We build research rigs to order for university robotics laboratories, one customer at a time. Several of them want a wire-driven surgical robot arm, ending in wristed forceps, that repeats a master console's motions on phantoms.

1. Volume: about 20 a year.
2. The arm places and turns its instrument freely in space, and reaches at least 580 mm from shoulder to tool flange.
3. It carries 0.25 kg in the forceps, or 3 kg at the flange with another tool in the instrument's place.
4. Every axis reaches 180°/s.
5. The forceps' wrist bends at least 80° to both sides, and each jaw swings at least 75° to both sides. Grip at the tips is at least 5 N.
6. The instrument passes a 38 mm opening and works at least 180 mm behind it.
7. Forces on the instrument are measured in all six directions.
8. The pose is known at power-on without a homing run. The flange returns to a taught point within 0.5 mm.
9. A stop is of category 1 to IEC 60204-1. After a stop or a power cut the arm holds its position.
10. Life is 4,000 hours of normal work with 3 kg. A technician can change any arm joint's drive with hand tools.
11. Our cabinet gives 24 V, 600 W and RS-485 through M16 four-pole plugs. It holds the stop button, a delayed contactor, a brake chopper and a 15 V, 0.5 A buffer.
12. The steel bench has two M6 threads, 15 mm deep and 276 mm apart. The arm's foot stays inside a 400 mm circle. We tap further holes to your template.
13. The whole rig weighs at most 13 kg.
14. It works in a dry laboratory at 15 to 30 °C and is never sterilised.
15. The maker is a general machine builder with its own machining and fabrication, and outside suppliers for castings, mouldings, printing, gears, heat treatment, finishing and electronics.

## Design

**What 3 kg asks of each joint**

Free placing and turning needs six arm axes. The forceps add a pitch axis and two jaws. I set the reach at 264 + 258 + 123 = 645 mm from J2 to the flange. The links and modules beyond J2 are estimated at 4.0 kg, centred 0.36 m out. The worst case is the arm held out level:

- J2: 29.4 N × 0.645 m + 39 N × 0.36 m = 33 N m; rated 44.
- J1: its axis leans 28°, so it also carries weight: 33 × sin 28° = 16 N m; rated 44.
- J3: 29.4 × 0.381 + 23.5 × 0.21 = 16 N m; rated 25.
- J5: 29.4 × 0.123 + 4.9 × 0.07 = 4.0 N m; rated 5.1. J4 sees the same 4.0 N m with the wrist bent, and is rated 25.
- J6 turns a load that lies on its own axis; rated 5.1.

**Main choices**

| Choice | Taken | Alternative | Why it loses |
|---|---|---|---|
| Forceps' motors | On the bench, pulling through sheaths | On the flange | Three gearmotors weigh 1.04 kg. About 0.17 m from J5 they add 1.7 N m to the instrument's 3.1, which leaves 0.3 N m of J5's rating |
| Reducer | Cycloidal stage behind two spur stages | Strain-wave set | It has less lost motion, but sets of about 50 mm are commonly rated near 8 N m, and J2 needs 33 |
| Pitch joints | Yoke held on both sides | Link hung beside the horn | A 60 mm link there sits about 96 mm off centre; 7 kg × 9.81 × 0.096 m = 6.6 N m of extra twist |

**One joint, in two sizes**

Each arm joint is a complete module with motor, reducer, encoders and driver board. J1 to J4 are 54 mm square and J5 and J6 are 42 mm.

- Ratio, large: 25 × 65/13 × 68/17 = 500. The 16,000 rpm motors give 192°/s. The 200 W motor gives 0.12 × 500 = 60 N m before losses, so 44 N m needs 73% efficiency.
- Ratio, small: 305. At 9,200 rpm it gives 181°/s, and 0.022 × 305 = 6.7 N m before losses, so 5.1 N m needs 76%. Both efficiencies have to be measured before release.
- Two discs half a turn apart balance the eccentric. They roll on 26 captive rollers.
- A crossed roller bearing carries the horn. At J1 about 35 N m tips it: 2 × 35 / 0.033 m = 2.1 kN, against its 3.83 kN.
- An absolute sensor reads a magnet that turns with the horn, so no homing is needed.
- In a dry room, grease, shielded bearings and an O-ring behind each horn are enough.

**Links that take a module inside**

J4 lies inside the forearm. A 54 mm module needs a 55 mm bore, which gives a square tube of 60 × 2.5. Its bending stress is low: 33,000 N mm / 10,580 mm³ = 3 MPa. Screws pull two walls onto each end plug, and spring pins carry the moment.

In J2's and J3's yokes, two 3 mm spring pins 47 mm apart take the horn's torque from cheek to bridge: at J2's peak 60 / 0.047 = 1.3 kN each, against about 2.7 kN in single shear.

The elbow axis stands 30 mm to one side on two slanted ribs, so the forearm folds back beside the upper arm. Fully folded, at 180°, the boxes would be 0.5 mm apart and crush a finger. So a lug on J3's cradle stops the elbow's bridge at 153°, which leaves 0.5 + 54 × sin 27° = 25 mm between them, and the controller stops at 150°. J3's peak torque presses on the lug with 38 / 0.049 = 0.78 kN; the blow at full speed has yet to be worked out. A finger on the lug itself would still be crushed, so it needs a guard, not yet in the model, and a warning in the manual.

**Forceps on six strands**

Each of the three axes has a pull-pull loop of 0.7 mm stainless rope. A gearmotor gives 1.5 N m / 10 mm = 150 N at the capstan. With the sleeve taut, 520° of sheath at friction 0.08 doubles the pull (e^0.73 = 2.07). With the pulleys, 30 N at the forceps is estimated to take 109 N, and 129 N with the sleeve in a loop.

- Pitch: 30 N × 12 mm = 0.36 N m. The load asks 2.45 N × 0.099 m = 0.24 N m.
- Jaws: 30 N × 8 mm = 0.24 N m, or 8.0 N at 30 mm. Lifting 0.25 kg sideways takes 2.45 N of that; jaws of 42 mm would then be left with 3.3 N.
- The jaw strands cross the pitch axis, so the controller adds 7/10 of the pitch angle at their capstans. Both motions together ask 270°/s of a 300°/s motor.
- The capstans make less than one turn, so their angle sensors also know the pose at power-on.

The sheaths leave the Ø30 shaft by a side port whose front edge is 190 mm from the jaw tips. That sets the working depth.

The bought force sensor (100 N, 5 N m) sits between flange and shaft. The 0.25 kg and the instrument's own weight load it with about 1.8 N m.

**Materials and processes at 20 rigs a year**

| Pieces | Material | Process, and what it asks |
|---|---|---|
| Gear cases, module cases, cradles, cheeks, bridges, pedestal | Aluminium 6061-T6 | Milled; rounded inside corners, edge holes from a jig |
| Horns, bearing housings, clevises, pitch hub | Aluminium 7075-T6 | Turned, then milled or drilled |
| Pin rings, carriers | 42CrMo4 | Turned and ground; roller pockets reamed, output pins milled and ground |
| Cycloid discs, eccentric shafts | 100Cr6 | Discs milled, hardened, honed; 25 lobes are coarse enough for a cutter. Shafts turned, hardened and ground |
| Spur gears | 16MnCr5 | Hobbed, case-hardened |
| Link boxes | Aluminium 6063-T6 | Sawn from square tube, milled, drilled |
| Base drum; foot tabs | 6061-T6; S235 | Turned from billet; laser-cut |
| Jaws; pulleys | Stainless 420; acetal | Milled and hardened; turned |
| Dome, collar, drive boxes and discs, clamps | PA12 | Powder-printed, as no mould suits this volume |

Motors, bearings, rollers, sensors, rope, adjusters and connectors are bought.

**One lead from joint to joint**

Supply and bus share one lead, plugged and clamped at every module. It runs inside the link boxes, with spare length at each joint. The arm is limited to 15 A, so J1 and J2 cannot both draw their rated 9.3 A. A 4 A fuse on J4's board guards the thinner lead to the wrist. Sleeve and sheaths have 650 mm of spare length, which hangs in a loop.

**Assembly and service**

Modules are built outward from the gear case. The pedestal with J1 is screwed to the drum from below, before the drum goes on the bench. Each yoke gets its horn cheek first, then the bridge, then the idler cheek. The idler cheek has screws only, so a technician takes it off, slides the yoke off the horn and lifts the module out. J6's four screws are reached from inside the wrist's yoke, once that is off J5. J4 slides out of the forearm's open end once J5, its cradle, the end cap, J4's cable clamp and its wall screws are off. J1's four screws are reached beside the pedestal once J2, its cradle, J1's cable clamp and the dome are off.

**Check against the brief**

| Need | Verdict |
|---|---|
| 20 a year | Met: no piece needs a mould or die |
| Free placing; 580 mm reach | Met: six axes, 645 mm |
| 3 kg; 0.25 kg | Met by calculation without the brakes, one at a time, if the 3 kg are centred within 38 mm of the flange; further out they exceed J5's rating. So would both loads with the instrument. J6's brake moves the flange outward and uses up at least as much of the 38 mm; what it leaves has to be checked |
| 180°/s | Met at the forceps. J1 to J4 make 192°/s, and J5 and J6 181°/s, only at a full 24 V, so the leads' voltage drop has to be worked out; it may take faster windings |
| Wrist 80°, jaws 75°, grip 5 N | Angles met: 90°, 85°. Grip to be tested: 8.0 N by calculation, and 0.24 / 0.030 − 2.45 = 5.5 N while the jaws also lift 0.25 kg sideways |
| 38 mm opening, 180 mm deep | Met: 32.8 mm over screw heads, 190 mm |
| Six-direction forces | Met, but the sleeve joins beyond the sensor, so its drag is read too; it must be measured in free motion and subtracted |
| Pose at power-on | Met for a parked arm: the controller keeps J1, J4 and J6 within ±175°, as a one-turn sensor reads both ends of ±180° alike. Without brakes, one that sinks past 180° is read a full turn wrong |
| Return within 0.5 mm | Missed by calculation where the load changes side: lost motion may reach 14 arc minutes, or 2.6 mm at 645 mm. So the controller corrects each joint by the sensor on its horn, and a test must show that the flange then settles within 0.5 mm |
| Category 1 stop | To be tested: boards ramp down, then the contactor opens |
| Holds after a stop | Missed. There are no brakes, as the long motor fills its case to within 1 mm. The boards short the windings and the arm sinks, by estimate up to 10°/s at full reach with 3 kg. It must be parked before switch-off. Each arm joint's motor needs a spring-applied brake, at J2 for at least the rated 44 / 500 = 0.09 N m, and its board must switch it off at a stop or power cut, as the cabinet's 15 V buffer could keep it released. The longer cases, wider yokes, J4's room in the forearm and the added weight have to be worked out |
| 4,000 hours | To be tested: the large reducers' needle bearings are estimated to last over 10,000 in work with 3 kg, but only about 1,300 at steady rated torque and full speed. The brushes in J5's and J6's motors may wear out sooner; unless their supplier confirms the hours, brushless motors must replace them. The small reducers' bearings and the wires are still to be calculated |
| Hand-tool service | Met |
| Cabinet | Met: M16 sockets; 15 A + 3 × 2 A = 21 A of 25 |
| Bench, 400 mm circle | Met: two M6, 342 mm across the tabs. The wire drives need six M5 threads more, whose template is still to be drawn |
| 13 kg | Met without the brakes: 10.8 kg estimated, which leaves 2.2 kg for them and their longer cases |
| Dry laboratory, 15 to 30 °C | Dryness met by grease, shields and O-rings. How hot the motors run at 30 °C without fans isn't known yet, and must be calculated |

The long sheaths also leave a dead band at the forceps, and under load the idle strand hangs slack. Guards keep it on its sheave. The capstans' sensors miss the dead band, so the controller must make up its measured width.

The brakes and the guard at the elbow's lug are not yet in the model that follows, and I won't release it without them. The control by the horns' sensors must hold the 0.5 mm on the first rig before that is delivered.

design.py (build123d, millimetres) builds the pieces and their assembly, and ends with product, the parts list, where each made piece names the folder of its shop programs. Part 1 of 4:

FILE: design.py
"""Wire-driven surgical slave arm: six servo modules on a leaning strut, a force sensor, and wristed forceps pulled by three wire drives."""

import functools
import math
from dataclasses import dataclass

from build123d import *


# ---------------------------------------------------------------- axes
LEAN = 28  # J1 from upright, toward -x
FOOT = (0, 0, 131)  # middle of J1's rear face
UPPER_ARM = 264  # J2 to J3, along
FOREARM = 258  # J3 to J5, along
ELBOW_OFFSET = 30  # across, on both sides of J3
ELBOW_SEAT = 45  # J3's case is turned by this on the upper arm
FOLD_STOP = -153  # J3 meets its fixed stop, with 25 left between the link boxes; the controller stops it 3 degrees earlier
POSE = {"J1": 32, "J2": 30, "J3": -88, "J4": 13, "J5": -73, "J6": -105, "T1": 0, "T2": 0, "T3": 45}
RANGE = {"J1": (-175, 175), "J2": (-90, 90), "J3": (FOLD_STOP + 3, 90 - ELBOW_SEAT), "J4": (-175, 175), "J5": (-90, 90), "J6": (-175, 175),
         "T1": (-90, 90), "T2": (-85, 85), "T3": (-85, 85)}

# ---------------------------------------------------------------- screws and fits
PITCH = {2: 0.4, 2.5: 0.45, 3: 0.5, 4: 0.7, 5: 0.8, 6: 1, 16: 1.5}
CLEARANCE = {2: 2.3, 2.5: 2.8, 3: 3.4, 5: 5.5, 6: 6.6}
COUNTERBORE = {2: 4.1, 2.5: 4.8, 3: 6.4, 5: 9, 6: 11}
CORNER_COUNTERBORE = {2.5: 5, 3: 6}  # DIN 74-2, which leaves a wall toward the gear room
NOTCH_ROOM = 0.55  # round a screw's head in the rear cover's corner
CAP_HEAD = {2: 3.8, 2.5: 4.5, 3: 5.5, 5: 8.5, 6: 10}  # ISO 4762
SUNK_HEAD = 2.24  # ISO 10642, times the thread
LEAD = 0.3  # lead-in chamfer
PRESS, BEARING_PRESS = 0.02, 0.01  # interference of a press fit, and of a ball bearing's seat
PLAY, SQUARE_PLAY = 0.04, 0.12  # clearance of a turned and of a milled spigot
FINE_PLAY, GLUE_PLAY = 0.01, 0.02  # of the spigots that centre a reducer, and of a seat for retaining compound
GRADE, NEEDLE_PLAY = 0.002, 0.006  # needle rollers are sold this much under their size; the play of a cam in them


# ---------------------------------------------------------------- servo modules
@dataclass(frozen=True)
class Module:
    """A servo module. Its axis is z and the horn's face is z = 0; sizes that end in _z are depths behind that face."""

    name: str
    side: float  # square case
    room_r: float  # corner radius of the room inside it
    corner: float  # corner screws and side rows, from the axis
    screw: float  # thread of horn, corners and side rows
    first_hole: float  # depth of the first tapped side hole
    neck: float
    horn_d: float
    horn_t: float
    pilot: float
    bolt_circle: float
    bearing: tuple  # crossed roller bearing: bore, outside, width
    flange: float  # carrier flange and horn boss, which clamp its inner ring
    pin_circle: float  # rollers of the pin ring
    pin_r: float
    pin_l: float
    throw: float  # of the eccentric
    disc_t: float
    disc_gaps: tuple  # beside the pair of discs, and between them
    rollers: tuple  # round a cam: its track, the disc's bore, and how many
    posts: int  # output pins
    post_circle: float
    post_d: float
    shaft_front: tuple  # the eccentric shaft's bearings, needle cups in the large module and ball bearings in the small: bore, outside, width
    shaft_rear: tuple
    rod_bore: float  # through the eccentric shaft
    wall: float  # in front of the gear room
    gear_room: float  # behind the output gear
    inner_screw: float  # thread through carrier and pin ring
    hub_circle: float
    hub_sink: float
    hub_pins: tuple  # spring pins between horn and carrier: diameter, length, and how many
    ring_circle: float
    ring_screws: int
    ring_sink: float
    case_dowel: tuple  # two align case and gear case, and take the joint's reaction: diameter and length
    case_dowel_at: tuple
    gear_module: float  # second spur stage
    gear_t: float
    lay_teeth: int
    wheel_teeth: int  # first spur stage
    gear_bores: tuple  # of the output gear and of the lay wheel
    lay_front: tuple  # the layshaft's bearings: bore, outside, width
    lay_rear: tuple
    motor_x: float
    motor_d: float
    idler_bearing: tuple  # bore, outside, width
    idler_d: float
    window: float  # width of the opening for the sockets
    socket: tuple  # one for the lead that comes in, and one for the lead that goes on: length, width, height
    socket_at: tuple  # the middle of its mouth on the driver board
    inner_sockets: tuple  # under that board: for the motor's power, its sensors, and the angle board
    ledge: tuple  # the driver board's screws
    lead_h: float  # of the harness above the case, and each of its two leads from the middle
    lead_y: float

    room = property(lambda m: m.side - 2 * CASE_WALL)
    bearing_z = property(lambda m: m.horn_t + HORN_BOSS)
    flange_z = property(lambda m: m.bearing_z + m.bearing[2])
    lobes_z = property(lambda m: m.flange_z + CARRIER_T)
    lobes_h = property(lambda m: 2 * m.disc_t + 2 * m.disc_gaps[0] + m.disc_gaps[1])
    post_l = property(lambda m: m.lobes_h - 2 * m.disc_gaps[0])
    wall_z = property(lambda m: m.lobes_z + m.lobes_h)
    neck_z = property(lambda m: m.wall_z + SPIGOT_H)
    room_z = property(lambda m: m.wall_z + m.wall)
    wheel_z = property(lambda m: m.room_z + m.gear_t + 2 * GEAR_GAP)
    case_z = property(lambda m: m.room_z + m.gear_t + m.gear_room)
    motor_z = property(lambda m: m.case_z + MOTOR_PLATE)
    lip = property(lambda m: m.flange + 2 * SEAL_GLAND)  # bore of the faces that clamp the outer ring; the output seal runs in it
    ring_seat = property(lambda m: m.pin_circle + 2 * m.pin_r + 0.2)
    ring_bore = property(lambda m: m.pin_circle - 2 * m.pin_r + 4 * m.throw + 0.2)  # clears the discs, and leaves the rollers captive
    shoulder = property(lambda m: m.idler_bearing[0] + 2)  # of the rear stub; it is the pilot of a roll joint
    front_seat = property(lambda m: m.shaft_front[1] - (PRESS if m is LARGE else 0))
    rear_seat = property(lambda m: m.shaft_rear[1] - (PRESS if m is LARGE else 0))
    hub_bore = property(lambda m: m.shaft_front[1] - 2)  # through the carrier; the horn's spigot centres in it
    hub_z = property(lambda m: m.lobes_z - m.shaft_front[2] - END_PLAY)  # the end of that spigot
    dish = property(lambda m: max(m.shaft_rear[2] - m.wall, 0))  # how far the rear bearing's boss reaches into the output gear
    tail = property(lambda m: m.gear_bores[0] + (GEAR_PRESS if m is LARGE else PRESS))  # of the eccentric shaft, in that gear
    rod_z = property(lambda m: m.case_z - MAGNET_GAP - MAGNET[1])  # the rear end of the angle rod
    stub_z = property(lambda m: IDLER_GAP + m.horn_t + PILOT_H - m.idler_bearing[2])

    @property
    def lay_at(self):
        """Where the layshaft stands: in mesh with both the output gear and the motor's pinion."""
        a = self.gear_module * (self.lay_teeth + OUTPUT_TEETH) / 2
        b = PINION_MODULE * (PINION_TEETH + self.wheel_teeth) / 2
        x = (a * a - b * b + self.motor_x**2) / (2 * self.motor_x)
        return x, math.sqrt(a * a - x * x)

    @property
    def ratio(self):
        return (RING_PINS - 1) * OUTPUT_TEETH / self.lay_teeth * self.wheel_teeth / PINION_TEETH


CASE_WALL, CASE_EDGE, MOTOR_PLATE = 2.5, 1.5, 3.2
HOLE_PITCH = 12  # side rows, and the edge screws of the yokes
HORN_SCREWS, PILOT_H, HORN_BOSS, HORN_GAP = 8, 2, 2, 0.5
SPIGOT_H, CARRIER_T, POST_ROOT, RING_FLOOR = 1, 3.5, 0.5, 1.2
END_PLAY = 0.3  # of a bearing that floats in its seat, and of the ring's rollers
CLAMP_GAP = 0.3  # left open so that screws clamp the narrowest bearing ring
SEAL_CORD, SEAL_GLAND, SEAL_GROOVE, SEAL_GAP = 1, 0.8, 1.3, 0.2  # O-ring round the horn's boss; a shoulder keeps it behind the housing's lead-in
SEAL_LEAD, SEAL_LEAD_ANGLE = 0.7, 20  # ISO 3601-2; its mouth is wider than the free ring
RING_PINS = 26
RING_PIN = (2.5, 10)  # two spring pins take the large ring's torque
LOBE_PLAY, POST_PLAY = 0.012, 0.016  # on each honed flank, and on a ground output pin's diameter: room for what flanks, pockets, pins and spigots stray
CAM_END = 0.15  # the cams end short of the walls
REAR_BOSS, GEAR_DISH, GEAR_PRESS = 16, 17, 0.03  # round the large rear needle cup; the output gear is dished over it
# Each needle bearing of the large eccentric lasts 1300 h or more (L10) at a steady 44 N m and full speed, and over 10000 h in work with 3 kg.
THRUST_SHIM, THRUST_WASHER, WASHER_PROUD = (13, 19, 0.2), (13, 19, 1), 0.25  # they guide the large cams' needles: two shims between the output pins, and a washer let into the wall
OUTPUT_TEETH, PINION_TEETH, PINION_MODULE, SHIFT, BACKLASH = 65, 17, 0.3, 0.3, 0.03
GEAR_GAP, WHEEL_T, PINION_T = 0.3, 2.5, 3.4
LAY_SEAT, LAY_BOSS, LAY_COLLAR = 2.5, (10.4, 1.5), 0.35  # depth of the rear bearing in the motor plate, and the boss round it; the shoulder for the front one
MOTOR_SHAFT, MOTOR_BOSS, MOTOR_CIRCLE, MOTOR_SCREW, MOTOR_LEADS = 3, 10, 17.5, 2.5, 8
ANVIL_WAY, SHAFT_PROUD = 8, 0.7  # the rear end of the motor's shaft stands out of the encoder's cap, to rest on an anvil
ROD_D, MAGNET, MAGNET_GAP = 2, (4, 1.5), 2.5  # the rod, pressed into the horn, turns a magnet under the angle board
MAGNET_CUP, CUP_STEM, CUP_BORE, MAGNET_PLAY = (5.4, 2), (3.6, 1), 2.05, 0.1  # the cup centres the magnet on the rod
CENTRE_THREAD = 6.8  # in the horn
ANGLE_BOARD, ANGLE_BOARD_X, ANGLE_SCREWS, ANGLE_WINDOW = (21, 15, 1), 7.1, (7, 5.3), (12.5, 9)  # the board shuts the window, and with it the gear room
COVER_H, COVER_END, COVER_LIP, COVER_EAR = 11, 2.5, 1.3, 3.5
BOARD_T, BOARD_Z, BOARD_SCREW = 1.6, 2, 2
POWER_PINS, POWER_PINS_AT, POWER_PIN_D = (-4.3, 0.7), 13, 1.7  # of a large lead socket: from its middle, and behind its mouth
TORQUE_SOCKET = (7.7, 0)  # under the small driver board
SOCKET_WALL, SOCKET_DEEP, PLUG_HOOD, PLUG_GRIP, PLUG_BARB = 0.4, 5, 7, 2.5, 0.3  # the large plug is angled, the small one straight and latched
GREASE_PLUG, GREASE_PLUG_AT = 2.5, (14, 39.5)  # a flush screw in the side of the large gear room
VENTS, VENT_D, IDLER_GAP, CAP_T = 5, 2.6, 0.5, 1.5

LARGE = Module("Large", side=54, room_r=16, corner=22.5, screw=3, first_hole=57, neck=53, horn_d=52, horn_t=5, pilot=24, bolt_circle=38,
               bearing=(25, 41, 8), flange=32, pin_circle=40, pin_r=1.5, pin_l=11.8, throw=0.5, disc_t=5.8, disc_gaps=(0.3, 0.3), rollers=(11.2, 16.2, 17),
               posts=8, post_circle=25.6, post_d=6, shaft_front=(6, 10, 9), shaft_rear=(8, 12, 8), rod_bore=2.5, wall=5, gear_room=5.2,
               inner_screw=2.5, hub_circle=17, hub_sink=4, hub_pins=(4, 12, 4), ring_circle=47.4, ring_screws=8, ring_sink=0, case_dowel=(3, 8), case_dowel_at=(24.4, 18.3),
               gear_module=0.4, gear_t=5.6, lay_teeth=13, wheel_teeth=68, gear_bores=(7.5, 3.8), lay_front=(4, 11, 4), lay_rear=(3, 8, 4),
               motor_x=-9, motor_d=30, idler_bearing=(10, 19, 5), idler_d=46, window=31, socket=(9, 13.8, 5.2), socket_at=(26.5, 7.5),
               inner_sockets=((9, 0), (18.9, -7.5), (18.9, 7.5)), ledge=(0, 20), lead_h=13, lead_y=7.5)
SMALL = Module("Small", side=42, room_r=12, corner=17.5, screw=2.5, first_hole=53, neck=41, horn_d=42, horn_t=4, pilot=20, bolt_circle=29,
               bearing=(20, 31, 5), flange=24, pin_circle=30, pin_r=1.25, pin_l=6, throw=0.4, disc_t=3, disc_gaps=(0.15, 0.2), rollers=(7, 10, 13),
               posts=6, post_circle=19.4, post_d=3.6, shaft_front=(4, 9, 4), shaft_rear=(4, 9, 4), rod_bore=2.3, wall=5, gear_room=6.2,
               inner_screw=2, hub_circle=15, hub_sink=2.2, hub_pins=(2.5, 10, 2), ring_circle=36.8, ring_screws=4, ring_sink=2.7, case_dowel=(2, 6), case_dowel_at=(18.8, 13.8),
               gear_module=0.3, gear_t=3, lay_teeth=16, wheel_teeth=51, gear_bores=(3.6, 3.6), lay_front=(3, 7, 3), lay_rear=(3, 8, 4),
               motor_x=-6, motor_d=22, idler_bearing=(8, 16, 5), idler_d=36, window=26, socket=(7.5, 12, 2), socket_at=(13.3, 7.2),
               inner_sockets=((8.6, -8.6), (8.8, 8.6), (13.2, 0)), ledge=(1, 14.2), lead_h=8.5, lead_y=3)


@dataclass(frozen=True)
class Servo:
    """A module with its motor. Torques are in N m at the horn."""

    name: str
    size: Module
    length: float
    watts: float
    rated: float
    peak: float

    cover_z = property(lambda s: s.length - COVER_H)
    span = property(lambda s: s.length + IDLER_GAP + s.size.horn_t)  # between the cheeks of its yoke
    side_holes = property(lambda s: list(range(s.size.first_hole, s.cover_z - 7, HOLE_PITCH)))


LONG = Servo("Long", LARGE, 126, 200, 44, 60)  # J1, J2
SHORT = Servo("Short", LARGE, 108, 100, 25, 38)  # J3, J4
WRIST = Servo("Small", SMALL, 84, 20, 5.1, 8)  # J5, J6
JOINT_SPEED = 180

# ---------------------------------------------------------------- links
BOX, BOX_WALL, BOX_R, BOX_L = 60, 2.5, 3.5, 160
PLUG_H, PLUG_R, PLUG_PITCH, PLUG_ROOM, PLUG_MOUTH = 10, 2.5, 9, 36, 1.5  # the plugs in the boxes' ends
PLUG_SCREWS, SHOULDER_PLUG_SCREWS, PLUG_THREAD = (3, 3), (4, 4), 6.3  # in the back and in the far wall
PLUG_PIN, BRIDGE_PINS, CAP_PINS = (4, 8), (-22, -22, 22), (-14, -22.5, 15.5)  # one spring pin in the back and two in the far wall carry the link's moment
BOX_SHIFT = (BOX - LARGE.side) / 2 - BOX_WALL  # the screws draw two walls onto the plug
SET_BACK = 1.5  # of the upper arm's box, so that the forearm's folds clear beside it
PANEL, PANEL_DEEP, PANEL_R = (44, 148), 0.4, 5.5  # sunk field in the upper arm's side
FLUTE, FLUTE_SPAN = (1.6, 0.4), 50  # the seams along the forearm's edges
CHEEK_T, CHEEK_SINK, CHEEK_R = 6, 2.4, 25
WRIST_CHEEK_T, WRIST_SINK = 4, 1.5
BRIDGE_Z, BRIDGE_T = 46, 8
WRIST_BRIDGE_Z, WRIST_BRIDGE_T = 33, 6
WRIST_EDGE = WRIST_BRIDGE_Z + WRIST_BRIDGE_T / 2 - 0.3  # the edge screws
BOX_Z = BRIDGE_Z + BRIDGE_T
YOKE_PIN, YOKE_PIN_SPAN = (3, 12), 47  # two spring pins carry the horn's torque from cheek to bridge
CHEEK_HOLES, CHEEK_HOLE_D = (12, 33), 4.2  # cable-tie holes of the shoulder
CORNER_HOLE_D, CORNER_HOLE_IN = 2.6, (3, 3.5)  # at both edges of a cheek, just short of its bridge
BRIDGE_HOLE_D, BRIDGE_HOLES = 8, (13, 43)  # in the elbow bridge, beside the forearm
ELBOW_WINDOW, ELBOW_WINDOW_AT = (24, 16), (32, 32)
CRADLE_T, WRIST_CRADLE_T, CRADLE_GRIP, CRADLE_WALL, CRADLE_H, CRADLE_PLAY = 6, 8, 3, 3, 9, 0.06
STOP_LUG = (5, 24)  # J3's fixed stop on the elbow cradle, from and to along the joint's axis, beside the wall's screws
CAP_FLANGE, CAP_ROOM, CAP_SINK = 2, (36, 26), 7
RIB_T, RIB_Y, RIB_BACK, RIB_FEET, RIB_SCREWS = 6, 20, 25, (-16, 22), (-8, 20)
RIB_WINDOWS, RIB_WINDOW_W = ((-1, 8.5, 12), (15.5, 13, 16)), 10.5  # middle and length of each
GUIDE, GUIDE_FROM, GUIDE_SLOT = (64, 12, 3), 23, (24, 4.4)
END_CAP_T, END_CAP_LUG, END_CAP_SCREWS = 3, 6, 44
LEAD_D, WRIST_LEAD_D = 5, 3.5  # the harness up to J4, and beyond it
GROMMET, GROMMET_Z, REAR_CLAMP_Z = (25, 19, 31), 26, 45.5  # hole, bore and flange; in the forearm's far wall
CLAMP_L, CLAMP_WALL, CLAMP_SQUEEZE = 8, 1.5, 0.3

# ---------------------------------------------------------------- base
DRUM_D, DRUM_H, DRUM_WALL, DRUM_FLOOR = 202, 64, 6, 12
DOME_H, DOME_WALL, DOME_LIP = 77, 3, 1.5
DOME_SCREWS = (25, 90, 155)  # round the back
SEAM_SPAN, SEAM_W, SEAM_DEEP = 36, 3, 1.2
TAB_ANGLE, TAB_W, TAB_T, TAB_FROM, TAB_TO, TAB_BOLT, TAB_SCREWS = -113, 38, 8, 62, 170, 138, (72, 85)
BENCH_SCREW = (6, 20)  # it passes the tab with clearance, and goes two diameters into the tapped steel bench
COLLAR, COLLAR_Z, COLLAR_TOP, STRUT_GAP, CABLE_SLOT = 60, 130, 142, 1.4, (34, 62)
FOOT_T, FOOT_SINK, FOOT_SCREWS = 10, 1.5, (16, 9)
PEDESTAL_T, PEDESTAL_W, PEDESTAL_SCREWS = 32, 90, (34, 8)
SOCKET_Z, SOCKET_THREAD = 36, 16  # at the back of the drum

# ---------------------------------------------------------------- instrument; stations are measured from J6's horn
STACK_D, ADAPTER_H, SENSOR_H, HOLDER_H, SHAFT_D = 36, 14, 9, 15, 30
SENSOR_PILOT, SENSOR_CIRCLE, SENSOR_LEAD, ADAPTER_GRIP, HOLDER_FLOOR = 8, 16, 210, 8, 4
SHAFT_WALL, SHAFT_BORE, SHAFT_SPIGOT, SHAFT_SCREWS = 1.5, 27.2, 20, (180, 240)  # both ends are bored for a spigot, and screwed to it at the back
SHAFT_FROM = ADAPTER_H + SENSOR_H + HOLDER_H
PORT_AT, PORT, PORT_ANGLE = 212, (18, 9), -48
SEAM_AT, FORK_AT, GUIDE_AT, FLAT_AT, PITCH_AT, FORK_END = 240, 269, 283, 304, 312, 323
CLEVIS_SPIGOT, CLEVIS_BORE, FORK_W, CHEEK_FLAT, PIN_D = 10, 22, 16, 12, 4
PIN_PLAY, PULLEY_PLAY, CLEVIS_SCREW_AT = 0.03, 0.07, SEAM_AT - 4
PIN_SPOT = (7, 0.6)  # spot faces round the ends of the pins
ANCHOR_RIM, ANCHOR_PLUG, ANCHOR_PIN, ANCHOR_PIN_AT = 2, 4.5, (2.5, 6), 2.3  # a pin clocks the sheath anchor
ANCHOR_NOSE = (21.4, 11)  # its diameter, which clears the tips of the clevis's screws, and its end
SLEEVE_D, SHEATH_D, WIRE_D = 5.2, 1.6, 0.7  # 7 x 19 stainless rope, which breaks at 400 N, in PTFE-lined sheaths
SHEATH_SEAT, WIRE_WAY = 11, 1  # a sheath stays in its deep seats while its strand is slack, and its whole coil bears on their floors
HUB_AT, HUB_T, HUB_SPIGOT, HUB_NECK, TONGUE_T = 21, 3, (23, 8), 8, 5  # from here on, from the pitch axis
HUB_SCREWS, HUB_WAY_D, HEAD_BORE = (150, 270), (2.2, 3.8), 20  # screws at the back; ways for a jaw's outer and inner strand
PITCH_R, GROOVE_W, SAW_D, SAW_STOP = 12, 1, 10, 30
NIPPLE, NIPPLE_D, ROPE_SLOT = (2.5, 4), 2.6, 1.5  # the barrels that are swaged on the wires, their seats, and the slots that let the wire in with them
PITCH_NIPPLE_AT = (3.1, 10.5)
SLOT_BEND = 6.5  # each slot curves into the pitch groove, as its strand unwinds here near the end of the range
JAW_FLAT_AT, JAW_GUIDE_AT, JAW_WINDOW, JAW_FORK_AT, JAW_AT, JAW_CHEEK_R, SPOT_FACE = 38, 47.5, 19, 60, 69, 10, (11, 0.8)
PULLEY_R, PULLEY_RIM = 7, 0.6
KEEPER_R, KEEPER_AT, KEEPER_PIN = 5.7, 14.2, (2.5, 15.8)  # these pulleys keep the jaw wires on those of the pitch pin
PULLEY, ROLLER, ROLLER_ROW = (2.6, 1.1), (5.15, 4), 2.63  # width and groove; the inner jaw strands cross the middle on the rollers
PULLEY_ROWS = (-6.6, -3.9, 3.9, 6.6)
JAW_R, JAW_RIM, JAW_L, JAW_W, JAW_T, JAW_GROOVE = 8, 8.6, 30, 7, 5, (3.9, 2.5)
TEETH, TOOTH_PITCH, TOOTH_H, JAW_TIP = 6, 2.5, 0.4, 1  # the jaws' serrations mesh

# ---------------------------------------------------------------- wire drives
DRIVE_AT, DRIVE_STEP, DRIVE_TURN = (436, 68), (180, 420), 58
DRIVE_SIDE, DRIVE_H, DRIVE_WALL, DECK_T, DECK_SCREWS = 84, 120, 3, 5, 36
DISC_D, DISC_H, DISC_WALL, DISC_ENTRY = 94, 25, 3, 5
DISC_EAR, DISC_SCREW_Z = (10, 9), 5  # one screw at the back holds the disc
CAPSTAN_X, CAPSTAN_R, CAPSTAN_RIM, CAPSTAN_HUB, CAPSTAN_TOP = 15, 10, 12.5, 10, 9.6
CAPSTAN_BEARING, CAPSTAN_SEAT, DECK_BOSS = (12, 21, 5), 9, 26  # two 6801 take the wire's pull and its moment off motor and sensor
CAPSTAN_NIPPLE_AT = (7.4, 160)  # radius and angle of each strand's barrel; 44 degrees of wrap are left at the ends of the range
TORQUE_SENSOR, TORQUE_CIRCLE, TORQUE_FLOOR = (44, 12), 36, 3.5
GEARMOTOR_D, GEARMOTOR_L, GEARMOTOR_BOSS, GEARMOTOR_CIRCLE = 36, (39.5, 40, 9), 22, 28
GEARMOTOR_SHAFT, GEARMOTOR_FLAT = (8, 20), (7, 15)
CAPSTAN_MAGNET = (10, 2)  # a capstan makes less than one turn, so its angle board knows the forceps' pose at power-on
ANGLE_BRIDGE, ANGLE_BRIDGE_GAP, ANGLE_BRIDGE_SCREWS = (5, 46, 16), (30, 13), 38
DECK_HOLE, DECK_GROMMET = (22, -31), (8.5, 6, 11)  # for the angle board's lead
ROPE_Z, STRAND_Z, STRAND_SPREAD = 7, (6.4, 7.6), 35  # the two strands part in a V, so that a spanner has room at each adjuster
STOP_AT, STOP_BLOCK, STOP_SCREWS = 20.5, (5, 16, 11.5), 10  # the block that takes a sheath's end
SHEAVE_AT, SHEAVE_R, SHEAVE_BEARING, SHEAVE_LIP = 33, 8.5, (5, 13, 4), 0.8  # a sheave turns each bare strand back to the capstan
AXLE_FOOT, AXLE_SPIGOT, AXLE_SCREW = (18.6, 4), (8, 2), (3, 5.8)  # its axle stands on a wide foot, screwed down from below
GUARD_PLAY, GUARD_WALL = 0.2, 2  # a rope guard in the disc centres on that foot, and so stands just clear of the sheave's rim
ADJUSTER_L, ADJUSTER_HEAD, ADJUSTER_OUT, LOCK_NUT = 10, (6, 3), 4.5, (4, 7, 2)  # each sets its sheath by 2.5 either way
DRIVE_BOARD_AT, STANDOFF_L, STANDOFF_STUD, DRIVE_SOCKET, DRIVE_BOLTS = (-20, -16), 20, 4, (22, 40), 56
WIRE_TORQUE = 1.5  # N m of the gear motor, which is 150 N at the capstan
WIRE_PULL = 30  # N left at the forceps: through 520 degrees of sheath (friction 0.08) and four plain pulleys (0.2) it takes 109 N, and 129 N with the sleeve in a loop
WIRE_PEAK = 40  # N left there at the driver's current limit, which is 175 N at the capstan
SLEEVE_END, SHEATH_RISE, SHEATH_BEND = (253, 0, 275), 26, 16  # where the sheaths part, how far they stand above the discs, and their bend there
SLEEVE_SPARE = 650


# ================================================================ features
UP, DOWN = (Align.CENTER, Align.CENTER, Align.MIN), (Align.CENTER, Align.CENTER, Align.MAX)
THROUGH = 300


def polar(r, angle):
    return r * math.cos(math.radians(angle)), r * math.sin(math.radians(angle))


def ring_of(circle, count, start=None):
    """Points evenly round a circle; by default they straddle the axes."""
    return [polar(circle / 2, (180 / count if start is None else start) + 360 * k / count) for k in range(count)]


def corners(x, y):
    return [(x, y), (-x, y), (-x, -y), (x, -y)]


def row(count, pitch, middle=0):
    return [middle + pitch * (k - (count - 1) / 2) for k in range(count)]


def facing(way, *points):
    """Places on a face that looks toward way: holes go in against it, screws come from it."""
    return [Location(Plane(origin=p, z_dir=way)) for p in points]


def on_top(z, points):
    return facing((0, 0, 1), *[(x, y, z) for x, y in points])


def beneath(z, points):
    return facing((0, 0, -1), *[(x, y, z) for x, y in points])


def chamfered(points):
    """An outline's corners; a third number breaks that corner."""
    out = []
    for k, (x, y, *cut) in enumerate(points):
        if not cut:
            out.append((x, y))
            continue
        for near in (points[k - 1], points[(k + 1) % len(points)]):
            f = cut[0] / math.dist(near[:2], (x, y))
            out.append((x + (near[0] - x) * f, y + (near[1] - y) * f))
    return out


def half_section(points):
    """The face of (radius, z) corners that a turned piece is revolved from."""
    return Face(Wire.make_polygon([(r, 0, z) for r, z in chamfered(points)]))


def ring_section(bore, outside, low, high, lead=LEAD):
    return [(bore / 2, high, lead), (outside / 2, high, lead), (outside / 2, low, lead), (bore / 2, low, lead)]


def hole(places, d, depth=THROUGH):
    with Locations(*places):
        Cylinder(d / 2, depth, align=DOWN, mode=Mode.SUBTRACT)


def seat(places, d, depth=THROUGH):
    """A fitting bore with its lead-in."""
    hole(places, d, depth)
    with Locations(*places):
        Cone(d / 2 - LEAD, d / 2 + LEAD, 2 * LEAD, align=DOWN, mode=Mode.SUBTRACT)


def tapped(places, d, depth):
    """A blind thread, with the tap drill's hole below it."""
    hole(places, d, depth)
    hole(places, d - PITCH[d], depth + 2 * PITCH[d])


def dowel_holes(places, dowel, play=0):
    """Reamed for half the dowel, with the drill's hole below."""
    d, length = dowel
    seat(places, d + play, length / 2 + END_PLAY)
    hole(places, d - 0.2, length / 2 + 1.5)


def counterbored(places, d, sink, depth=THROUGH, series=COUNTERBORE):
    hole(places, CLEARANCE[d], depth)
    hole(places, series[d], sink)


def countersunk(places, d, depth=THROUGH, threaded=False):
    hole(places, d if threaded else CLEARANCE[d], depth)
    with Locations(*places):
        Cone(d / 4, SUNK_HEAD * d / 2, (SUNK_HEAD - 0.5) * d / 2, align=DOWN, mode=Mode.SUBTRACT)


def case_outline(m):
    h = m.side / 2
    return Face(Wire.make_polygon(chamfered([(x, y, CASE_EDGE) for x, y in corners(h, h)])))


def room_outline(m, inset=0):
    with BuildSketch(mode=Mode.PRIVATE) as outline:
        RectangleRounded(m.room - 2 * inset, m.room - 2 * inset, m.room_r - inset)
    return outline.sketch


def gear_outline(module, teeth, shift=0):
    """Involute teeth of 20 degrees; the first points along x."""
    angle, pitch_r = math.radians(20), module * teeth / 2
    base, root, tip = pitch_r * math.cos(angle), pitch_r + module * (shift - 1.25), pitch_r + module * (shift + 1)
    involute = lambda a: math.tan(a) - a
    at_pitch = (module * (math.pi / 2 + 2 * shift * math.tan(angle)) - BACKLASH) / (2 * pitch_r)
    half = lambda r: math.degrees(at_pitch + involute(angle) - involute(math.acos(min(base / r, 1))))
    edges = []
    for k in range(teeth):
        middle = 360 * k / teeth
        rising, falling = ([polar(r, middle + way * half(r)) for r in (root, (root + tip) / 2, tip)] for way in (-1, 1))
        edges += [Edge.make_three_point_arc(*rising), Edge.make_line(rising[2], falling[2]), Edge.make_three_point_arc(*falling[::-1]),
                  Edge.make_line(falling[0], polar(root, middle + 360 / teeth - half(root)))]
    return Face(Wire(edges))


def tip_d(module, teeth, shift=0):
    return module * (teeth + 2 + 2 * shift)


# ================================================================ servo module
def hub_holes(m):
    """The four screws and the spring pins that join horn and carrier, between the output pins."""
    points = ring_of(m.hub_circle, m.posts)
    pins = points[1::m.posts // m.hub_pins[2]]
    return [p for p in points if p not in pins], pins


def ring_pins(m):
    return ring_of(m.ring_circle, 2, 45) * (m is LARGE)


def case_dowels(m):
    x, y = m.case_dowel_at
    return [(x, y), (-x, -y)]


def horn_section(m):
    spigot, shoulder, groove = (m.hub_bore - GLUE_PLAY) / 2, m.lip / 2 - SEAL_GAP, SEAL_GROOVE - m.bearing_z
    return [(0, PILOT_H), ((m.pilot - PLAY) / 2, PILOT_H, LEAD), ((m.pilot - PLAY) / 2, 0), (m.horn_d / 2, 0, LEAD), (m.horn_d / 2, -m.horn_t, LEAD),
            (shoulder, -m.horn_t), (shoulder, groove), (m.flange / 2, groove), (m.flange / 2, -m.bearing_z, LEAD), (spigot, -m.bearing_z), (spigot, -m.hub_z, LEAD), (0, -m.hub_z)]


def make_horn(m):
    (screws, pins), (d, length, _) = hub_holes(m), m.hub_pins
    with BuildPart() as horn:
        revolve(half_section(horn_section(m)), Axis.Z)
        hole(on_top(0, ring_of(m.bolt_circle, HORN_SCREWS)), m.screw)
        tapped(on_top(PILOT_H, [(0, 0)]), 3, CENTRE_THREAD)
        seat(beneath(-m.hub_z, [(0, 0)]), ROD_D)
        tapped(beneath(-m.bearing_z, screws), m.inner_screw, 2.1 * m.inner_screw)
        hole(beneath(-m.bearing_z, pins), d, length / 2 + 0.5)
    return horn.part


def bearing_housing_section(m):
    lip, length = HORN_BOSS - HORN_GAP, m.lobes_z - RING_FLOOR - CLAMP_GAP - m.horn_t - HORN_GAP
    mouth = m.lip / 2 + SEAL_LEAD * math.tan(math.radians(SEAL_LEAD_ANGLE))
    return [(mouth, 0), (m.neck / 2, 0, LEAD), (m.neck / 2, -length), (m.bearing[1] / 2, -length, LEAD), (m.bearing[1] / 2, -lip), (m.lip / 2, -lip), (m.lip / 2, -SEAL_LEAD)]


def make_bearing_housing(m):
    section = bearing_housing_section(m)
    with BuildPart() as housing:
        revolve(half_section(section), Axis.Z)
        tapped(beneath(section[2][1], ring_of(m.ring_circle, m.ring_screws)), m.inner_screw, 2.8 * m.inner_screw)
    return housing.part


def pin_ring_section(m):
    """z = 0 is where the discs begin; the spigot in front clamps the output bearing."""
    spigot, back = (m.bearing[1] - FINE_PLAY) / 2, -m.lobes_h - SPIGOT_H
    return [(m.lip / 2, CARRIER_T), (spigot, CARRIER_T, LEAD), (spigot, RING_FLOOR), (m.neck / 2, RING_FLOOR), (m.neck / 2, back),
            (m.ring_seat / 2, back, LEAD), (m.ring_seat / 2, -m.lobes_h), (m.lip / 2, -m.lobes_h)]


def ring_pockets(m):
    """Where the ring's rollers lie."""
    return ring_of(m.pin_circle, RING_PINS, 0), m.pin_l + END_PLAY


def make_pin_ring(m):
    pockets, depth = ring_pockets(m)
    with BuildPart() as ring:
        revolve(half_section(pin_ring_section(m)), Axis.Z)
        hole(beneath(-m.lobes_h, pockets), 2 * m.pin_r, depth)
        hole(beneath(-m.lobes_h, pockets), 2 * m.pin_r - 0.2, depth + 0.5)
        hole(beneath(-m.lobes_h, [(0, 0)]), m.ring_bore, m.lobes_h)
        hole(on_top(RING_FLOOR, ring_of(m.ring_circle, m.ring_screws)), m.inner_screw + 0.2)
        for place in on_top(RING_FLOOR, ring_pins(m)):
            hole([place], RING_PIN[0])
    return ring.part


def carrier_d(m):
    """It slides into the crossed roller bearing, and the horn clamps it there."""
    return m.bearing[0] - FINE_PLAY


def carrier_section(m):
    """z = 0 is the face that the output pins stand on."""
    front, width = m.lobes_z - m.bearing_z - CLAMP_GAP, m.shaft_front[2]
    posts, inside = -m.post_l, (m.post_circle - m.post_d) / 2 - POST_ROOT
    return [(m.hub_bore / 2, front, LEAD), (carrier_d(m) / 2, front, LEAD), (carrier_d(m) / 2, CARRIER_T), (m.flange / 2, CARRIER_T), (m.flange / 2, posts), (inside, posts), (inside, 0),
            (m.front_seat / 2, 0, LEAD), (m.front_seat / 2, width), (m.hub_bore / 2, width)]


def post_points(m):
    return ring_of(m.post_circle, m.posts, 0)


def make_carrier(m):
    section, (screws, pins) = carrier_section(m), hub_holes(m)
    with BuildPart() as carrier:
        Cylinder(m.flange / 2 + POST_ROOT, section[0][1], align=UP)
        with Locations(*post_points(m)):
            Cylinder((m.post_d - POST_PLAY) / 2, m.post_l, align=DOWN)
        fillet([e for e in carrier.edges().filter_by(GeomType.CIRCLE).group_by(Axis.Z)[1] if e.radius < m.post_d], POST_ROOT)
        chamfer(carrier.edges().group_by(Axis.Z)[0], LEAD)
        revolve(half_section([*section[:5], (m.front_seat / 2 + 1, section[4][1]), (m.front_seat / 2 + 1, 0), *section[7:]]), Axis.Z, mode=Mode.INTERSECT)
        counterbored(beneath(0, screws), m.inner_screw, m.hub_sink)
        hole(on_top(section[0][1], pins), m.hub_pins[0], section[0][1] + POST_ROOT)
    return carrier.part


def disc_flank(m, steps):
    """Points right round the curve that the ring's rollers touch, so many to a lobe; they lie closest in the valleys."""
    r, e, lobes, points = m.pin_circle / 2, m.throw, RING_PINS - 1, []
    for k in range(lobes * steps + 1):
        phase = 2 * math.pi * k / steps
        t = (phase - 0.5 * math.sin(phase)) / lobes
        centre = Vector(r * math.cos(t) - e * math.cos(RING_PINS * t), r * math.sin(t) - e * math.sin(RING_PINS * t))
        outward = Vector(r * math.cos(t) - e * RING_PINS * math.cos(RING_PINS * t), r * math.sin(t) - e * RING_PINS * math.sin(RING_PINS * t))
        points.append(centre - outward.normalized() * (m.pin_r + LOBE_PLAY))
    return points


def make_cycloid_disc(m):
    flank = disc_flank(m, 20)
    with BuildPart() as disc:
        extrude(Face(Wire([Edge.make_three_point_arc(*flank[k:k + 3]) for k in range(0, len(flank) - 1, 2)])), m.disc_t, dir=(0, 0, -1))
        seat(on_top(0, [(0, 0)]), m.rollers[1])
        seat(on_top(0, post_points(m)), m.post_d + 2 * m.throw)
    return disc.part


def journals(m):
    """Front and rear. The large shaft runs straight on the needles, and its collars on their cups' lips."""
    return [bearing[0] - (GRADE if m is LARGE else 0) for bearing in (m.shaft_front, m.shaft_rear)]


def cam_d(m):
    return m.rollers[0] - NEEDLE_PLAY


def eccentric_section(m, cam):
    """z = 0 is where the lobes begin. The large shaft's end is counterbored for the stem of the magnet cup."""
    (front, rear), nose, face = (d / 2 for d in journals(m)), m.shaft_front[2] - 0.2, m.lobes_z - m.room_z - GEAR_GAP
    gear, end, bore, room = face - m.dish, face - m.gear_t, m.rod_bore / 2, CUP_STEM[0] / 2 + END_PLAY
    collar, rear_collar = (front + 1, rear + 0.7) if m is LARGE else (front + 0.6, rear + 0.6)
    return [(bore, nose), (front, nose, LEAD), (front, -0.05), (collar, -0.05), (collar, -CAM_END), (cam / 2, -CAM_END),
            (cam / 2, CAM_END - m.lobes_h), (rear_collar, CAM_END - m.lobes_h), (rear_collar, 0.05 - m.lobes_h), (rear, 0.05 - m.lobes_h), (rear, gear), (m.tail / 2, gear),
            (m.tail / 2, end, LEAD), *([(room, end), (room, end + CUP_STEM[1]), (bore, end + CUP_STEM[1])] if m is LARGE else [(bore, end)])]


def make_eccentric_shaft(m):
    with BuildPart() as shaft:
        revolve(half_section(eccentric_section(m, m.rollers[0] - 2 * m.throw - 2 * LEAD - 0.1)), Axis.Z)
        with Locations((m.throw, 0, -CAM_END), (-m.throw, 0, -m.lobes_h / 2)):
            Cylinder(cam_d(m) / 2, m.lobes_h / 2 - CAM_END, align=DOWN)
        rims = shaft.edges().filter_by(GeomType.CIRCLE).filter_by(lambda e: abs(2 * e.radius - cam_d(m)) < GRADE).group_by(Axis.Z)
        chamfer(rims[0] + rims[-1], LEAD)
        hole(on_top(0, [(0, 0)]), m.rod_bore)
    return shaft.part


def magnet_cup_section():
    """z = 0 is the end of the rod, which the magnet lies on."""
    bore, pocket, floor = CUP_BORE / 2, (MAGNET[0] + MAGNET_PLAY) / 2, MAGNET_CUP[1] - MAGNET[1]
    return [(bore, floor + CUP_STEM[1]), (CUP_STEM[0] / 2, floor + CUP_STEM[1]), (CUP_STEM[0] / 2, floor), (MAGNET_CUP[0] / 2, floor), (MAGNET_CUP[0] / 2, -MAGNET[1]),
            (pocket, -MAGNET[1]), (pocket, 0), (bore, 0)]


def make_magnet_cup():
    with BuildPart() as cup:
        revolve(half_section(magnet_cup_section()), Axis.Z)
    return cup.part


def make_spur_gear(module, teeth, shift, width, bore, dish=0):
    with BuildPart() as gear:
        extrude(gear_outline(module, teeth, shift), width, dir=(0, 0, -1))
        hole(on_top(0, [(0, 0)]), bore)
        if dish:
            hole(on_top(0, [(0, 0)]), GEAR_DISH, dish)
            fillet(gear.faces().filter_by(Plane.XY).sort_by(Axis.Z)[1].outer_wire().edges(), POST_ROOT)
    return gear.part


def output_gear_sizes(m):
    return m.gear_module, OUTPUT_TEETH, -SHIFT, m.gear_t, m.gear_bores[0], m.dish


def lay_wheel_sizes(m):
    return PINION_MODULE, m.wheel_teeth, 0, WHEEL_T, m.gear_bores[1]


PINION_SIZES = (PINION_MODULE, PINION_TEETH, 0, PINION_T, MOTOR_SHAFT)


def make_output_gear(m):
    return make_spur_gear(*output_gear_sizes(m))


def make_lay_wheel(m):
    return make_spur_gear(*lay_wheel_sizes(m))


def make_motor_pinion():
    return make_spur_gear(*PINION_SIZES)


def lay_rear_z(m):
    """The back of the layshaft's rear bearing, which floats in the motor plate."""
    return m.case_z + LAY_SEAT - END_PLAY


def layshaft_section(m, pinion):
    """z = 0 is the floor of the gear room."""
    front, rear, seat_r = (m.lay_front[0] - GLUE_PLAY) / 2, m.lay_rear[0] / 2, (m.gear_bores[1] + PRESS) / 2
    nose, wheel, back, end = m.lay_front[2] - 0.2, m.room_z - m.wheel_z, m.room_z - lay_rear_z(m) + m.lay_rear[2], m.room_z - lay_rear_z(m)
    return [(0, nose), (front, nose, LEAD), (front, 0), (front + LAY_COLLAR, 0), (front + LAY_COLLAR, -0.2), (pinion / 2, -0.2), (pinion / 2, wheel), (seat_r, wheel),
            (seat_r, back, 0.1), (rear, back), (rear, end, LEAD), (0, end)]


def make_layshaft(m):
    with BuildPart() as shaft:
        revolve(half_section(layshaft_section(m, m.gear_bores[1] + 0.3)), Axis.Z)
        extrude(gear_outline(m.gear_module, m.lay_teeth, SHIFT).moved(Pos(0, 0, -0.2)), m.wheel_z - m.room_z - 0.2, dir=(0, 0, -1))
    return shaft.part


def corner_sink(m):
    """How deep the front corner screws, 16 long, sit in the gear case."""
    return m.case_z + SPIGOT_H - m.neck_z - 16 + 1.7 * m.screw


def side_places(m, depths, ways=(1, -1), rows=(1, -1)):
    return [p for way in ways for p in facing((way, 0, 0), *[(way * m.side / 2, y * m.corner, -z) for z in depths for y in rows])]


def grease_plug(m):
    return facing((-1, 0, 0), (-m.side / 2, GREASE_PLUG_AT[0], m.neck_z - GREASE_PLUG_AT[1]))


def make_gear_case(m):
    """z = 0 is its square front face."""
    length, floor, (_, outside, width) = m.case_z + SPIGOT_H - m.neck_z, m.neck_z - m.room_z, m.shaft_rear
    ring_screws = beneath(floor, ring_of(m.ring_circle, m.ring_screws))
    with BuildPart() as case:
        extrude(case_outline(m), length, dir=(0, 0, -1))
        Cylinder((m.ring_seat - FINE_PLAY) / 2, SPIGOT_H - 0.05, align=UP)
        extrude(room_outline(m).moved(Pos(0, 0, floor)), -length, mode=Mode.SUBTRACT)
        if m.dish:
            with Locations((0, 0, floor)):
                Cylinder(REAR_BOSS / 2, m.dish, align=DOWN)
            hole(on_top(SPIGOT_H + WASHER_PROUD, [(0, 0)]), THRUST_WASHER[1] + 0.5, THRUST_WASHER[2])
            seat(on_top(SPIGOT_H + WASHER_PROUD - THRUST_WASHER[2], [(0, 0)]), m.rear_seat)
        else:
            seat(on_top(SPIGOT_H - 0.05, [(0, 0)]), m.rear_seat, width - 0.05)
            hole(on_top(0, [(0, 0)]), outside - 1.5)
        seat(beneath(floor, [m.lay_at]), m.lay_front[1] - BEARING_PRESS, m.lay_front[2])
        hole(beneath(floor, [m.lay_at]), m.lay_front[1] - 1.8)
        if m.ring_sink:
            counterbored(ring_screws, m.inner_screw, m.ring_sink)
        else:
            hole(ring_screws, CLEARANCE[m.inner_screw])
        for place in beneath(floor, ring_pins(m)):
            hole([place], RING_PIN[0])
        dowel_holes(beneath(-length, case_dowels(m)), m.case_dowel)
        counterbored(on_top(0, corners(m.corner, m.corner)), m.screw, corner_sink(m), series=CORNER_COUNTERBORE)
        if m is SMALL:
            hole(side_places(m, [m.first_hole - 2 * HOLE_PITCH - m.neck_z]), VENT_D, 0.6)  # the row goes on as shallow locating holes
        else:
            countersunk(grease_plug(m), GREASE_PLUG, 2 * CASE_WALL, threaded=True)
    return case.part


def motor_screws(m):
    return [(m.motor_x + way * MOTOR_CIRCLE / 2, 0) for way in (1, -1)]


def angle_screws():
    return [(ANGLE_SCREWS[0], way * ANGLE_SCREWS[1]) for way in (1, -1)]

def make_case(s):
    """z = 0 is the front of the motor plate."""
    m = s.size
    length = s.cover_z - m.case_z
    with BuildPart() as case:
        extrude(case_outline(m).moved(Pos(0, 0, -SPIGOT_H)), length - SPIGOT_H, dir=(0, 0, -1))
        extrude(room_outline(m, SQUARE_PLAY / 2), -SPIGOT_H)
        extrude(room_outline(m).moved(Pos(0, 0, -MOTOR_PLATE)), -length, mode=Mode.SUBTRACT)
        hole(on_top(0, [(m.motor_x, 0)]), MOTOR_BOSS + 0.02)
        countersunk(on_top(0, motor_screws(m)), MOTOR_SCREW, MOTOR_PLATE)
        with Locations(m.lay_at):
            Cylinder(LAY_BOSS[0] / 2, LAY_BOSS[1], align=UP)
        seat(on_top(LAY_BOSS[1], [m.lay_at]), m.lay_rear[1], LAY_BOSS[1] + LAY_SEAT)
        dowel_holes(on_top(-SPIGOT_H, case_dowels(m)), m.case_dowel, GLUE_PLAY)
        hole(on_top(0, [m.lay_at]), m.lay_rear[1] - 1.5, MOTOR_PLATE)
        hole(on_top(0, angle_screws()), BOARD_SCREW, MOTOR_PLATE)
        hole(on_top(0, [(ANGLE_WINDOW[0], 0)]), ANGLE_WINDOW[1], MOTOR_PLATE)
        tapped(on_top(-SPIGOT_H, corners(m.corner, m.corner)), m.screw, 2.1 * m.screw)
        tapped(beneath(-length, corners(m.corner, m.corner)), m.screw, 2.1 * m.screw)
        tapped(side_places(m, [z - m.case_z for z in s.side_holes]), m.screw, 2.1 * m.screw)
        if m is SMALL:
            hole(side_places(m, [m.first_hole - HOLE_PITCH - m.case_z]), VENT_D, 0.6)
    return case.part


def ledges(m):
    return [(m.ledge[0], way * m.ledge[1]) for way in (1, -1)]


def cover_notches(m, inset=0):
    """The room for the heads of the corner screws."""
    notch = m.side / 2 - m.corner + CAP_HEAD[m.screw] / 2 + NOTCH_ROOM - inset
    with BuildSketch(mode=Mode.PRIVATE) as notches:
        with GridLocations(m.side, m.side, 2, 2):
            RectangleRounded(2 * notch, 2 * notch, m.screw + 0.2)
    return notches.sketch


def make_rear_cover(m):
    """z = 0 is the face that lies on the case."""
    floor = COVER_END - COVER_H
    with BuildPart() as cover:
        extrude(case_outline(m), COVER_H, dir=(0, 0, -1))
        extrude(room_outline(m, SQUARE_PLAY / 2), SPIGOT_H)
        extrude(room_outline(m, COVER_LIP).moved(Pos(0, 0, -BOARD_Z)), BOARD_Z + SPIGOT_H, mode=Mode.SUBTRACT)
        with BuildSketch(Plane.XY.offset(floor)) as pocket:
            add(room_outline(m, COVER_LIP))
            with Locations(*[(x, y + math.copysign(5, y)) for x, y in ledges(m)]):
                SlotCenterToCenter(10, 5.6, rotation=90, mode=Mode.SUBTRACT)
            fillet([v for v in pocket.vertices() if abs(abs(v.X - m.ledge[0]) - 2.8) < 0.01 and abs(v.Y) > m.ledge[1] + 0.1], 2.1)
        extrude(amount=-floor, mode=Mode.SUBTRACT)
        with Locations((m.side / 2, 0, floor)):
            Box(16, m.window, COVER_H, align=UP, mode=Mode.SUBTRACT)  # the sockets look out here
        extrude(cover_notches(m).moved(Pos(0, 0, -COVER_EAR)), -COVER_H, mode=Mode.SUBTRACT)
        with Locations((0, 0, -COVER_H)):
            Cylinder(m.shoulder / 2 - PLAY / 2, m.stub_z, align=DOWN)
            Cylinder(m.idler_bearing[0] / 2, m.stub_z + m.idler_bearing[2] - CLAMP_GAP, align=DOWN)
        end = cover.edges().group_by(Axis.Z)[0]
        chamfer(end, LEAD)
        tapped(beneath(end[0].center().Z, [(0, 0)]), 3, 5.5)
        tapped(on_top(-BOARD_Z, ledges(m)), BOARD_SCREW, 4)
        hole(on_top(0, corners(m.corner, m.corner)), CLEARANCE[m.screw])
        hole(facing((-1, 0, 0), *[(-m.side / 2, y, -COVER_H / 2) for y in row(VENTS, m.side / 9)]), VENT_D, 6)
    return cover.part


def make_driver_board(m):
    """Its top faces the rear cover; the large one has a tongue that carries its sockets into the cover's window."""
    with BuildPart() as board:
        with BuildSketch():
            add(room_outline(m, COVER_LIP + 0.3))
            if m is LARGE:
                RectangleRounded(m.socket_at[0], m.window - 0.6, 1, align=(Align.MIN, Align.CENTER))
        extrude(amount=BOARD_T)
        hole(on_top(BOARD_T, ledges(m)), BOARD_SCREW + 0.4)
        if m is LARGE:
            hole(on_top(BOARD_T, [(m.socket_at[0] - POWER_PINS_AT, side * m.socket_at[1] + y) for side in (1, -1) for y in POWER_PINS]), POWER_PIN_D)
    return board.part


def make_angle_board():
    with BuildPart() as board:
        with BuildSketch():
            with Locations((ANGLE_BOARD_X, 0)):
                RectangleRounded(*ANGLE_BOARD[:2], 3.5)
        extrude(amount=ANGLE_BOARD[2])
        hole(on_top(ANGLE_BOARD[2], angle_screws()), BOARD_SCREW + 0.2)
    return board.part


def idler_hub_section(m):
    """z = 0 lies on the cheek, as on a horn."""
    bore, lip, floor = (m.idler_bearing[1] + 0.02) / 2, m.idler_bearing[1] / 2 - 1.2, PILOT_H - m.idler_bearing[2] - END_PLAY
    return [(bore, PILOT_H, LEAD), ((m.pilot - PLAY) / 2, PILOT_H, LEAD), ((m.pilot - PLAY) / 2, 0), (m.idler_d / 2, 0, LEAD), (m.idler_d / 2, -m.horn_t, LEAD),
            (lip, -m.horn_t), (lip, floor), (bore, floor)]


def make_idler_hub(m):
    with BuildPart() as hub:
        revolve(half_section(idler_hub_section(m)), Axis.Z)
        hole(on_top(0, ring_of(m.bolt_circle, HORN_SCREWS)), m.screw)
    return hub.part


def idler_cap_section(m):
    bore, boss, r = CLEARANCE[3] / 2, m.idler_bearing[0] / 2 + 1.2, m.pilot / 2 - 1
    return [(bore, CAP_T), (r, CAP_T, LEAD), (r, 0.4), (boss, 0.4), (boss, 0), (bore, 0)]


def make_idler_cap(m):
    with BuildPart() as cap:
        revolve(half_section(idler_cap_section(m)), Axis.Z)
    return cap.part


# ================================================================ links
# Cheeks lie flat: the joint's axis is z, the link runs along y, and z = 0 is the face toward the module.
def cheek_holes(m, thickness, sink, edge_y, edge_x=0, edge_sink=None):
    seat(beneath(0, [(0, 0)]), m.pilot)
    if sink:
        counterbored(on_top(thickness, ring_of(m.bolt_circle, HORN_SCREWS)), m.screw, sink)
    else:
        hole(on_top(thickness, ring_of(m.bolt_circle, HORN_SCREWS)), CLEARANCE[m.screw])
    counterbored(on_top(thickness, [(x, edge_y) for x in edge_row(m, edge_x)]), m.screw, edge_sink or sink)


def edge_row(m, middle=0):
    return row(4, HOLE_PITCH if m is LARGE else HOLE_PITCH - 1, middle)


def yoke_pins(middle=0):
    return row(2, YOKE_PIN_SPAN, middle)


def corner_holes(m, thickness, bridge_y):
    hole(on_top(thickness, [(x, bridge_y - CORNER_HOLE_IN[1]) for x in row(2, m.side - 2 * CORNER_HOLE_IN[0])]), CORNER_HOLE_D)


def make_shoulder_cheek(window=False):
    half = LARGE.side / 2
    with BuildPart() as cheek:
        with BuildSketch() as outline:
            Circle(half)
            Rectangle(2 * half, BOX_Z, align=(Align.CENTER, Align.MIN))
            fillet(outline.vertices().group_by(Axis.Y)[-1], 1)
            if window:  # on the horn's side
                with Locations((-6, CHEEK_HOLES[1])):
                    RectangleRounded(20, 14, 3.5, mode=Mode.SUBTRACT)
        extrude(amount=CHEEK_T)
        cheek_holes(LARGE, CHEEK_T, CHEEK_SINK, BRIDGE_Z + BRIDGE_T / 2)
        ties = [(half - 6, y) for y in row(3, 6, CHEEK_HOLES[1])] if window else [(x, CHEEK_HOLES[1]) for x in row(2, 2 * CHEEK_HOLES[0])]
        hole(on_top(CHEEK_T, ties), CHEEK_HOLE_D)
        if window:
            hole(on_top(CHEEK_T, [(x, BRIDGE_Z + BRIDGE_T / 2) for x in yoke_pins()]), YOKE_PIN[0])
        else:
            corner_holes(LARGE, CHEEK_T, BRIDGE_Z)
    return cheek.part


def make_elbow_cheek(hand):
    """hand: 1 on the idler's side, -1 on the horn's."""
    low, high = ELBOW_OFFSET - LARGE.side / 2, ELBOW_OFFSET + LARGE.side / 2
    knee, heel = (high, BOX_Z - 24), (low, BOX_Z - 16)

    def tangent(point, way):
        angle = math.degrees(math.atan2(point[1], point[0]) + way * math.acos(CHEEK_R / math.hypot(*point)))
        return polar(CHEEK_R, angle)

    with BuildPart() as cheek:
        with BuildSketch() as outline:
            with BuildLine():
                Polyline(tangent(knee, -1), knee, (high, BOX_Z), (low, BOX_Z), heel, tangent(heel, 1))
                ThreePointArc(tangent(heel, 1), (0, -CHEEK_R), tangent(knee, -1))
            make_face()
            for point, radius in ((knee, 8), (heel, 14), ((high, BOX_Z), 2), ((low, BOX_Z), 1)):
                fillet(outline.vertices().sort_by_distance((*point, 0))[0], radius)
            with Locations(ELBOW_WINDOW_AT):
                RectangleRounded(*ELBOW_WINDOW, 5.5, mode=Mode.SUBTRACT)
            if hand < 0:
                mirror(about=Plane.YZ, mode=Mode.REPLACE)
        extrude(amount=CHEEK_T, dir=(0, 0, 1))
        cheek_holes(LARGE, CHEEK_T, CHEEK_SINK, BRIDGE_Z + BRIDGE_T / 2, hand * ELBOW_OFFSET)
        hole(on_top(CHEEK_T, [(hand * (high - 4.5), y) for y in row(2, HOLE_PITCH - 1, BOX_Z - 16)]), CHEEK_HOLE_D)
        if hand < 0:
            hole(on_top(CHEEK_T, [(x, BRIDGE_Z + BRIDGE_T / 2) for x in yoke_pins(-ELBOW_OFFSET)]), YOKE_PIN[0])
    return cheek.part


def make_wrist_cheek():
    with BuildPart() as cheek:
        with BuildSketch() as outline:
            Circle(SMALL.side / 2)
            Rectangle(SMALL.side, WRIST_BRIDGE_Z + WRIST_BRIDGE_T, align=(Align.CENTER, Align.MIN))
            fillet(outline.vertices().group_by(Axis.Y)[-1], 1)
        extrude(amount=WRIST_CHEEK_T)
        cheek_holes(SMALL, WRIST_CHEEK_T, 0, WRIST_EDGE, edge_sink=WRIST_SINK)
        corner_holes(SMALL, WRIST_CHEEK_T, WRIST_BRIDGE_Z)
    return cheek.part


def bridge_ends(s, z):
    return [p for way in (1, -1) for p in facing((0, way, 0), *[(x, way * s.span / 2, z) for x in edge_row(s.size)])]


def plug_places(z, stand_off=0, counts=PLUG_SCREWS):
    """Screws through the back and the far wall of a link box."""
    out = LARGE.side / 2 + stand_off
    return facing((1, 0, 0), *[(out, y, z) for y in row(counts[0], PLUG_PITCH)]) + facing((0, 1, 0), *[(x, out, z) for x in row(counts[1], PLUG_PITCH)])


def plug_pin_places(z, stations, stand_off=0):
    out = LARGE.side / 2 + stand_off
    return facing((1, 0, 0), (out, stations[0], z)) + facing((0, 1, 0), *[(x, out, z) for x in stations[1:]])


def plug_holes(z, counts, stations):
    tapped(plug_places(z, 0, counts), 3, PLUG_THREAD)
    hole(plug_pin_places(z, stations), PLUG_PIN[0], PLUG_PIN[1] - BOX_WALL + 1)


def make_bridge(s):
    """Joins two cheeks, and plugs into a link box. z = 0 is the face toward the module."""
    middle, screws = (SET_BACK, SHOULDER_PLUG_SCREWS) if s is LONG else (0, PLUG_SCREWS)
    with BuildPart() as bridge:
        Box(LARGE.side + 2 * middle, s.span, BRIDGE_T, align=UP)
        with BuildSketch(Plane((middle, 0, BRIDGE_T))):
            RectangleRounded(LARGE.side, LARGE.side, PLUG_R)
        extrude(amount=PLUG_H)
        with Locations((middle, 0)):
            hole(beneath(0, [(0, 0)]), PLUG_ROOM)
            Cone(PLUG_ROOM / 2 + PLUG_MOUTH, PLUG_ROOM / 2, PLUG_MOUTH, align=UP, mode=Mode.SUBTRACT)  # the harness slides over this edge
            plug_holes(BRIDGE_T + PLUG_H / 2, screws, BRIDGE_PINS)
        if s is SHORT:
            hole(beneath(0, corners(*BRIDGE_HOLES)), BRIDGE_HOLE_D)
        tapped(bridge_ends(s, BRIDGE_T / 2), 3, 5.5)
        hole(facing((0, 1, 0), *[(x, s.span / 2, BRIDGE_T / 2) for x in yoke_pins()]), YOKE_PIN[0], YOKE_PIN[1] - CHEEK_T + 1.5)
    return bridge.part


def make_wrist_bridge():
    with BuildPart() as bridge:
        Box(SMALL.side, WRIST.span, WRIST_BRIDGE_T, align=UP)
        seat(on_top(WRIST_BRIDGE_T, [(0, 0)]), SMALL.shoulder)
        counterbored(beneath(0, corners(SMALL.corner, SMALL.corner)), SMALL.screw, WRIST_SINK)
        tapped(bridge_ends(WRIST, WRIST_EDGE - WRIST_BRIDGE_Z), SMALL.screw, 6.3)
    return bridge.part


def cradle_places(s, z, stand_off=0):
    """The screws through a cradle's walls into the lower side rows of its module."""
    m = s.size
    out = m.side / 2 + CRADLE_WALL + stand_off
    return [p for way in (1, -1) for p in facing((way, 0, 0), *[(way * out, s.span / 2 - depth, z + m.side / 2 - m.corner) for depth in s.side_holes])]
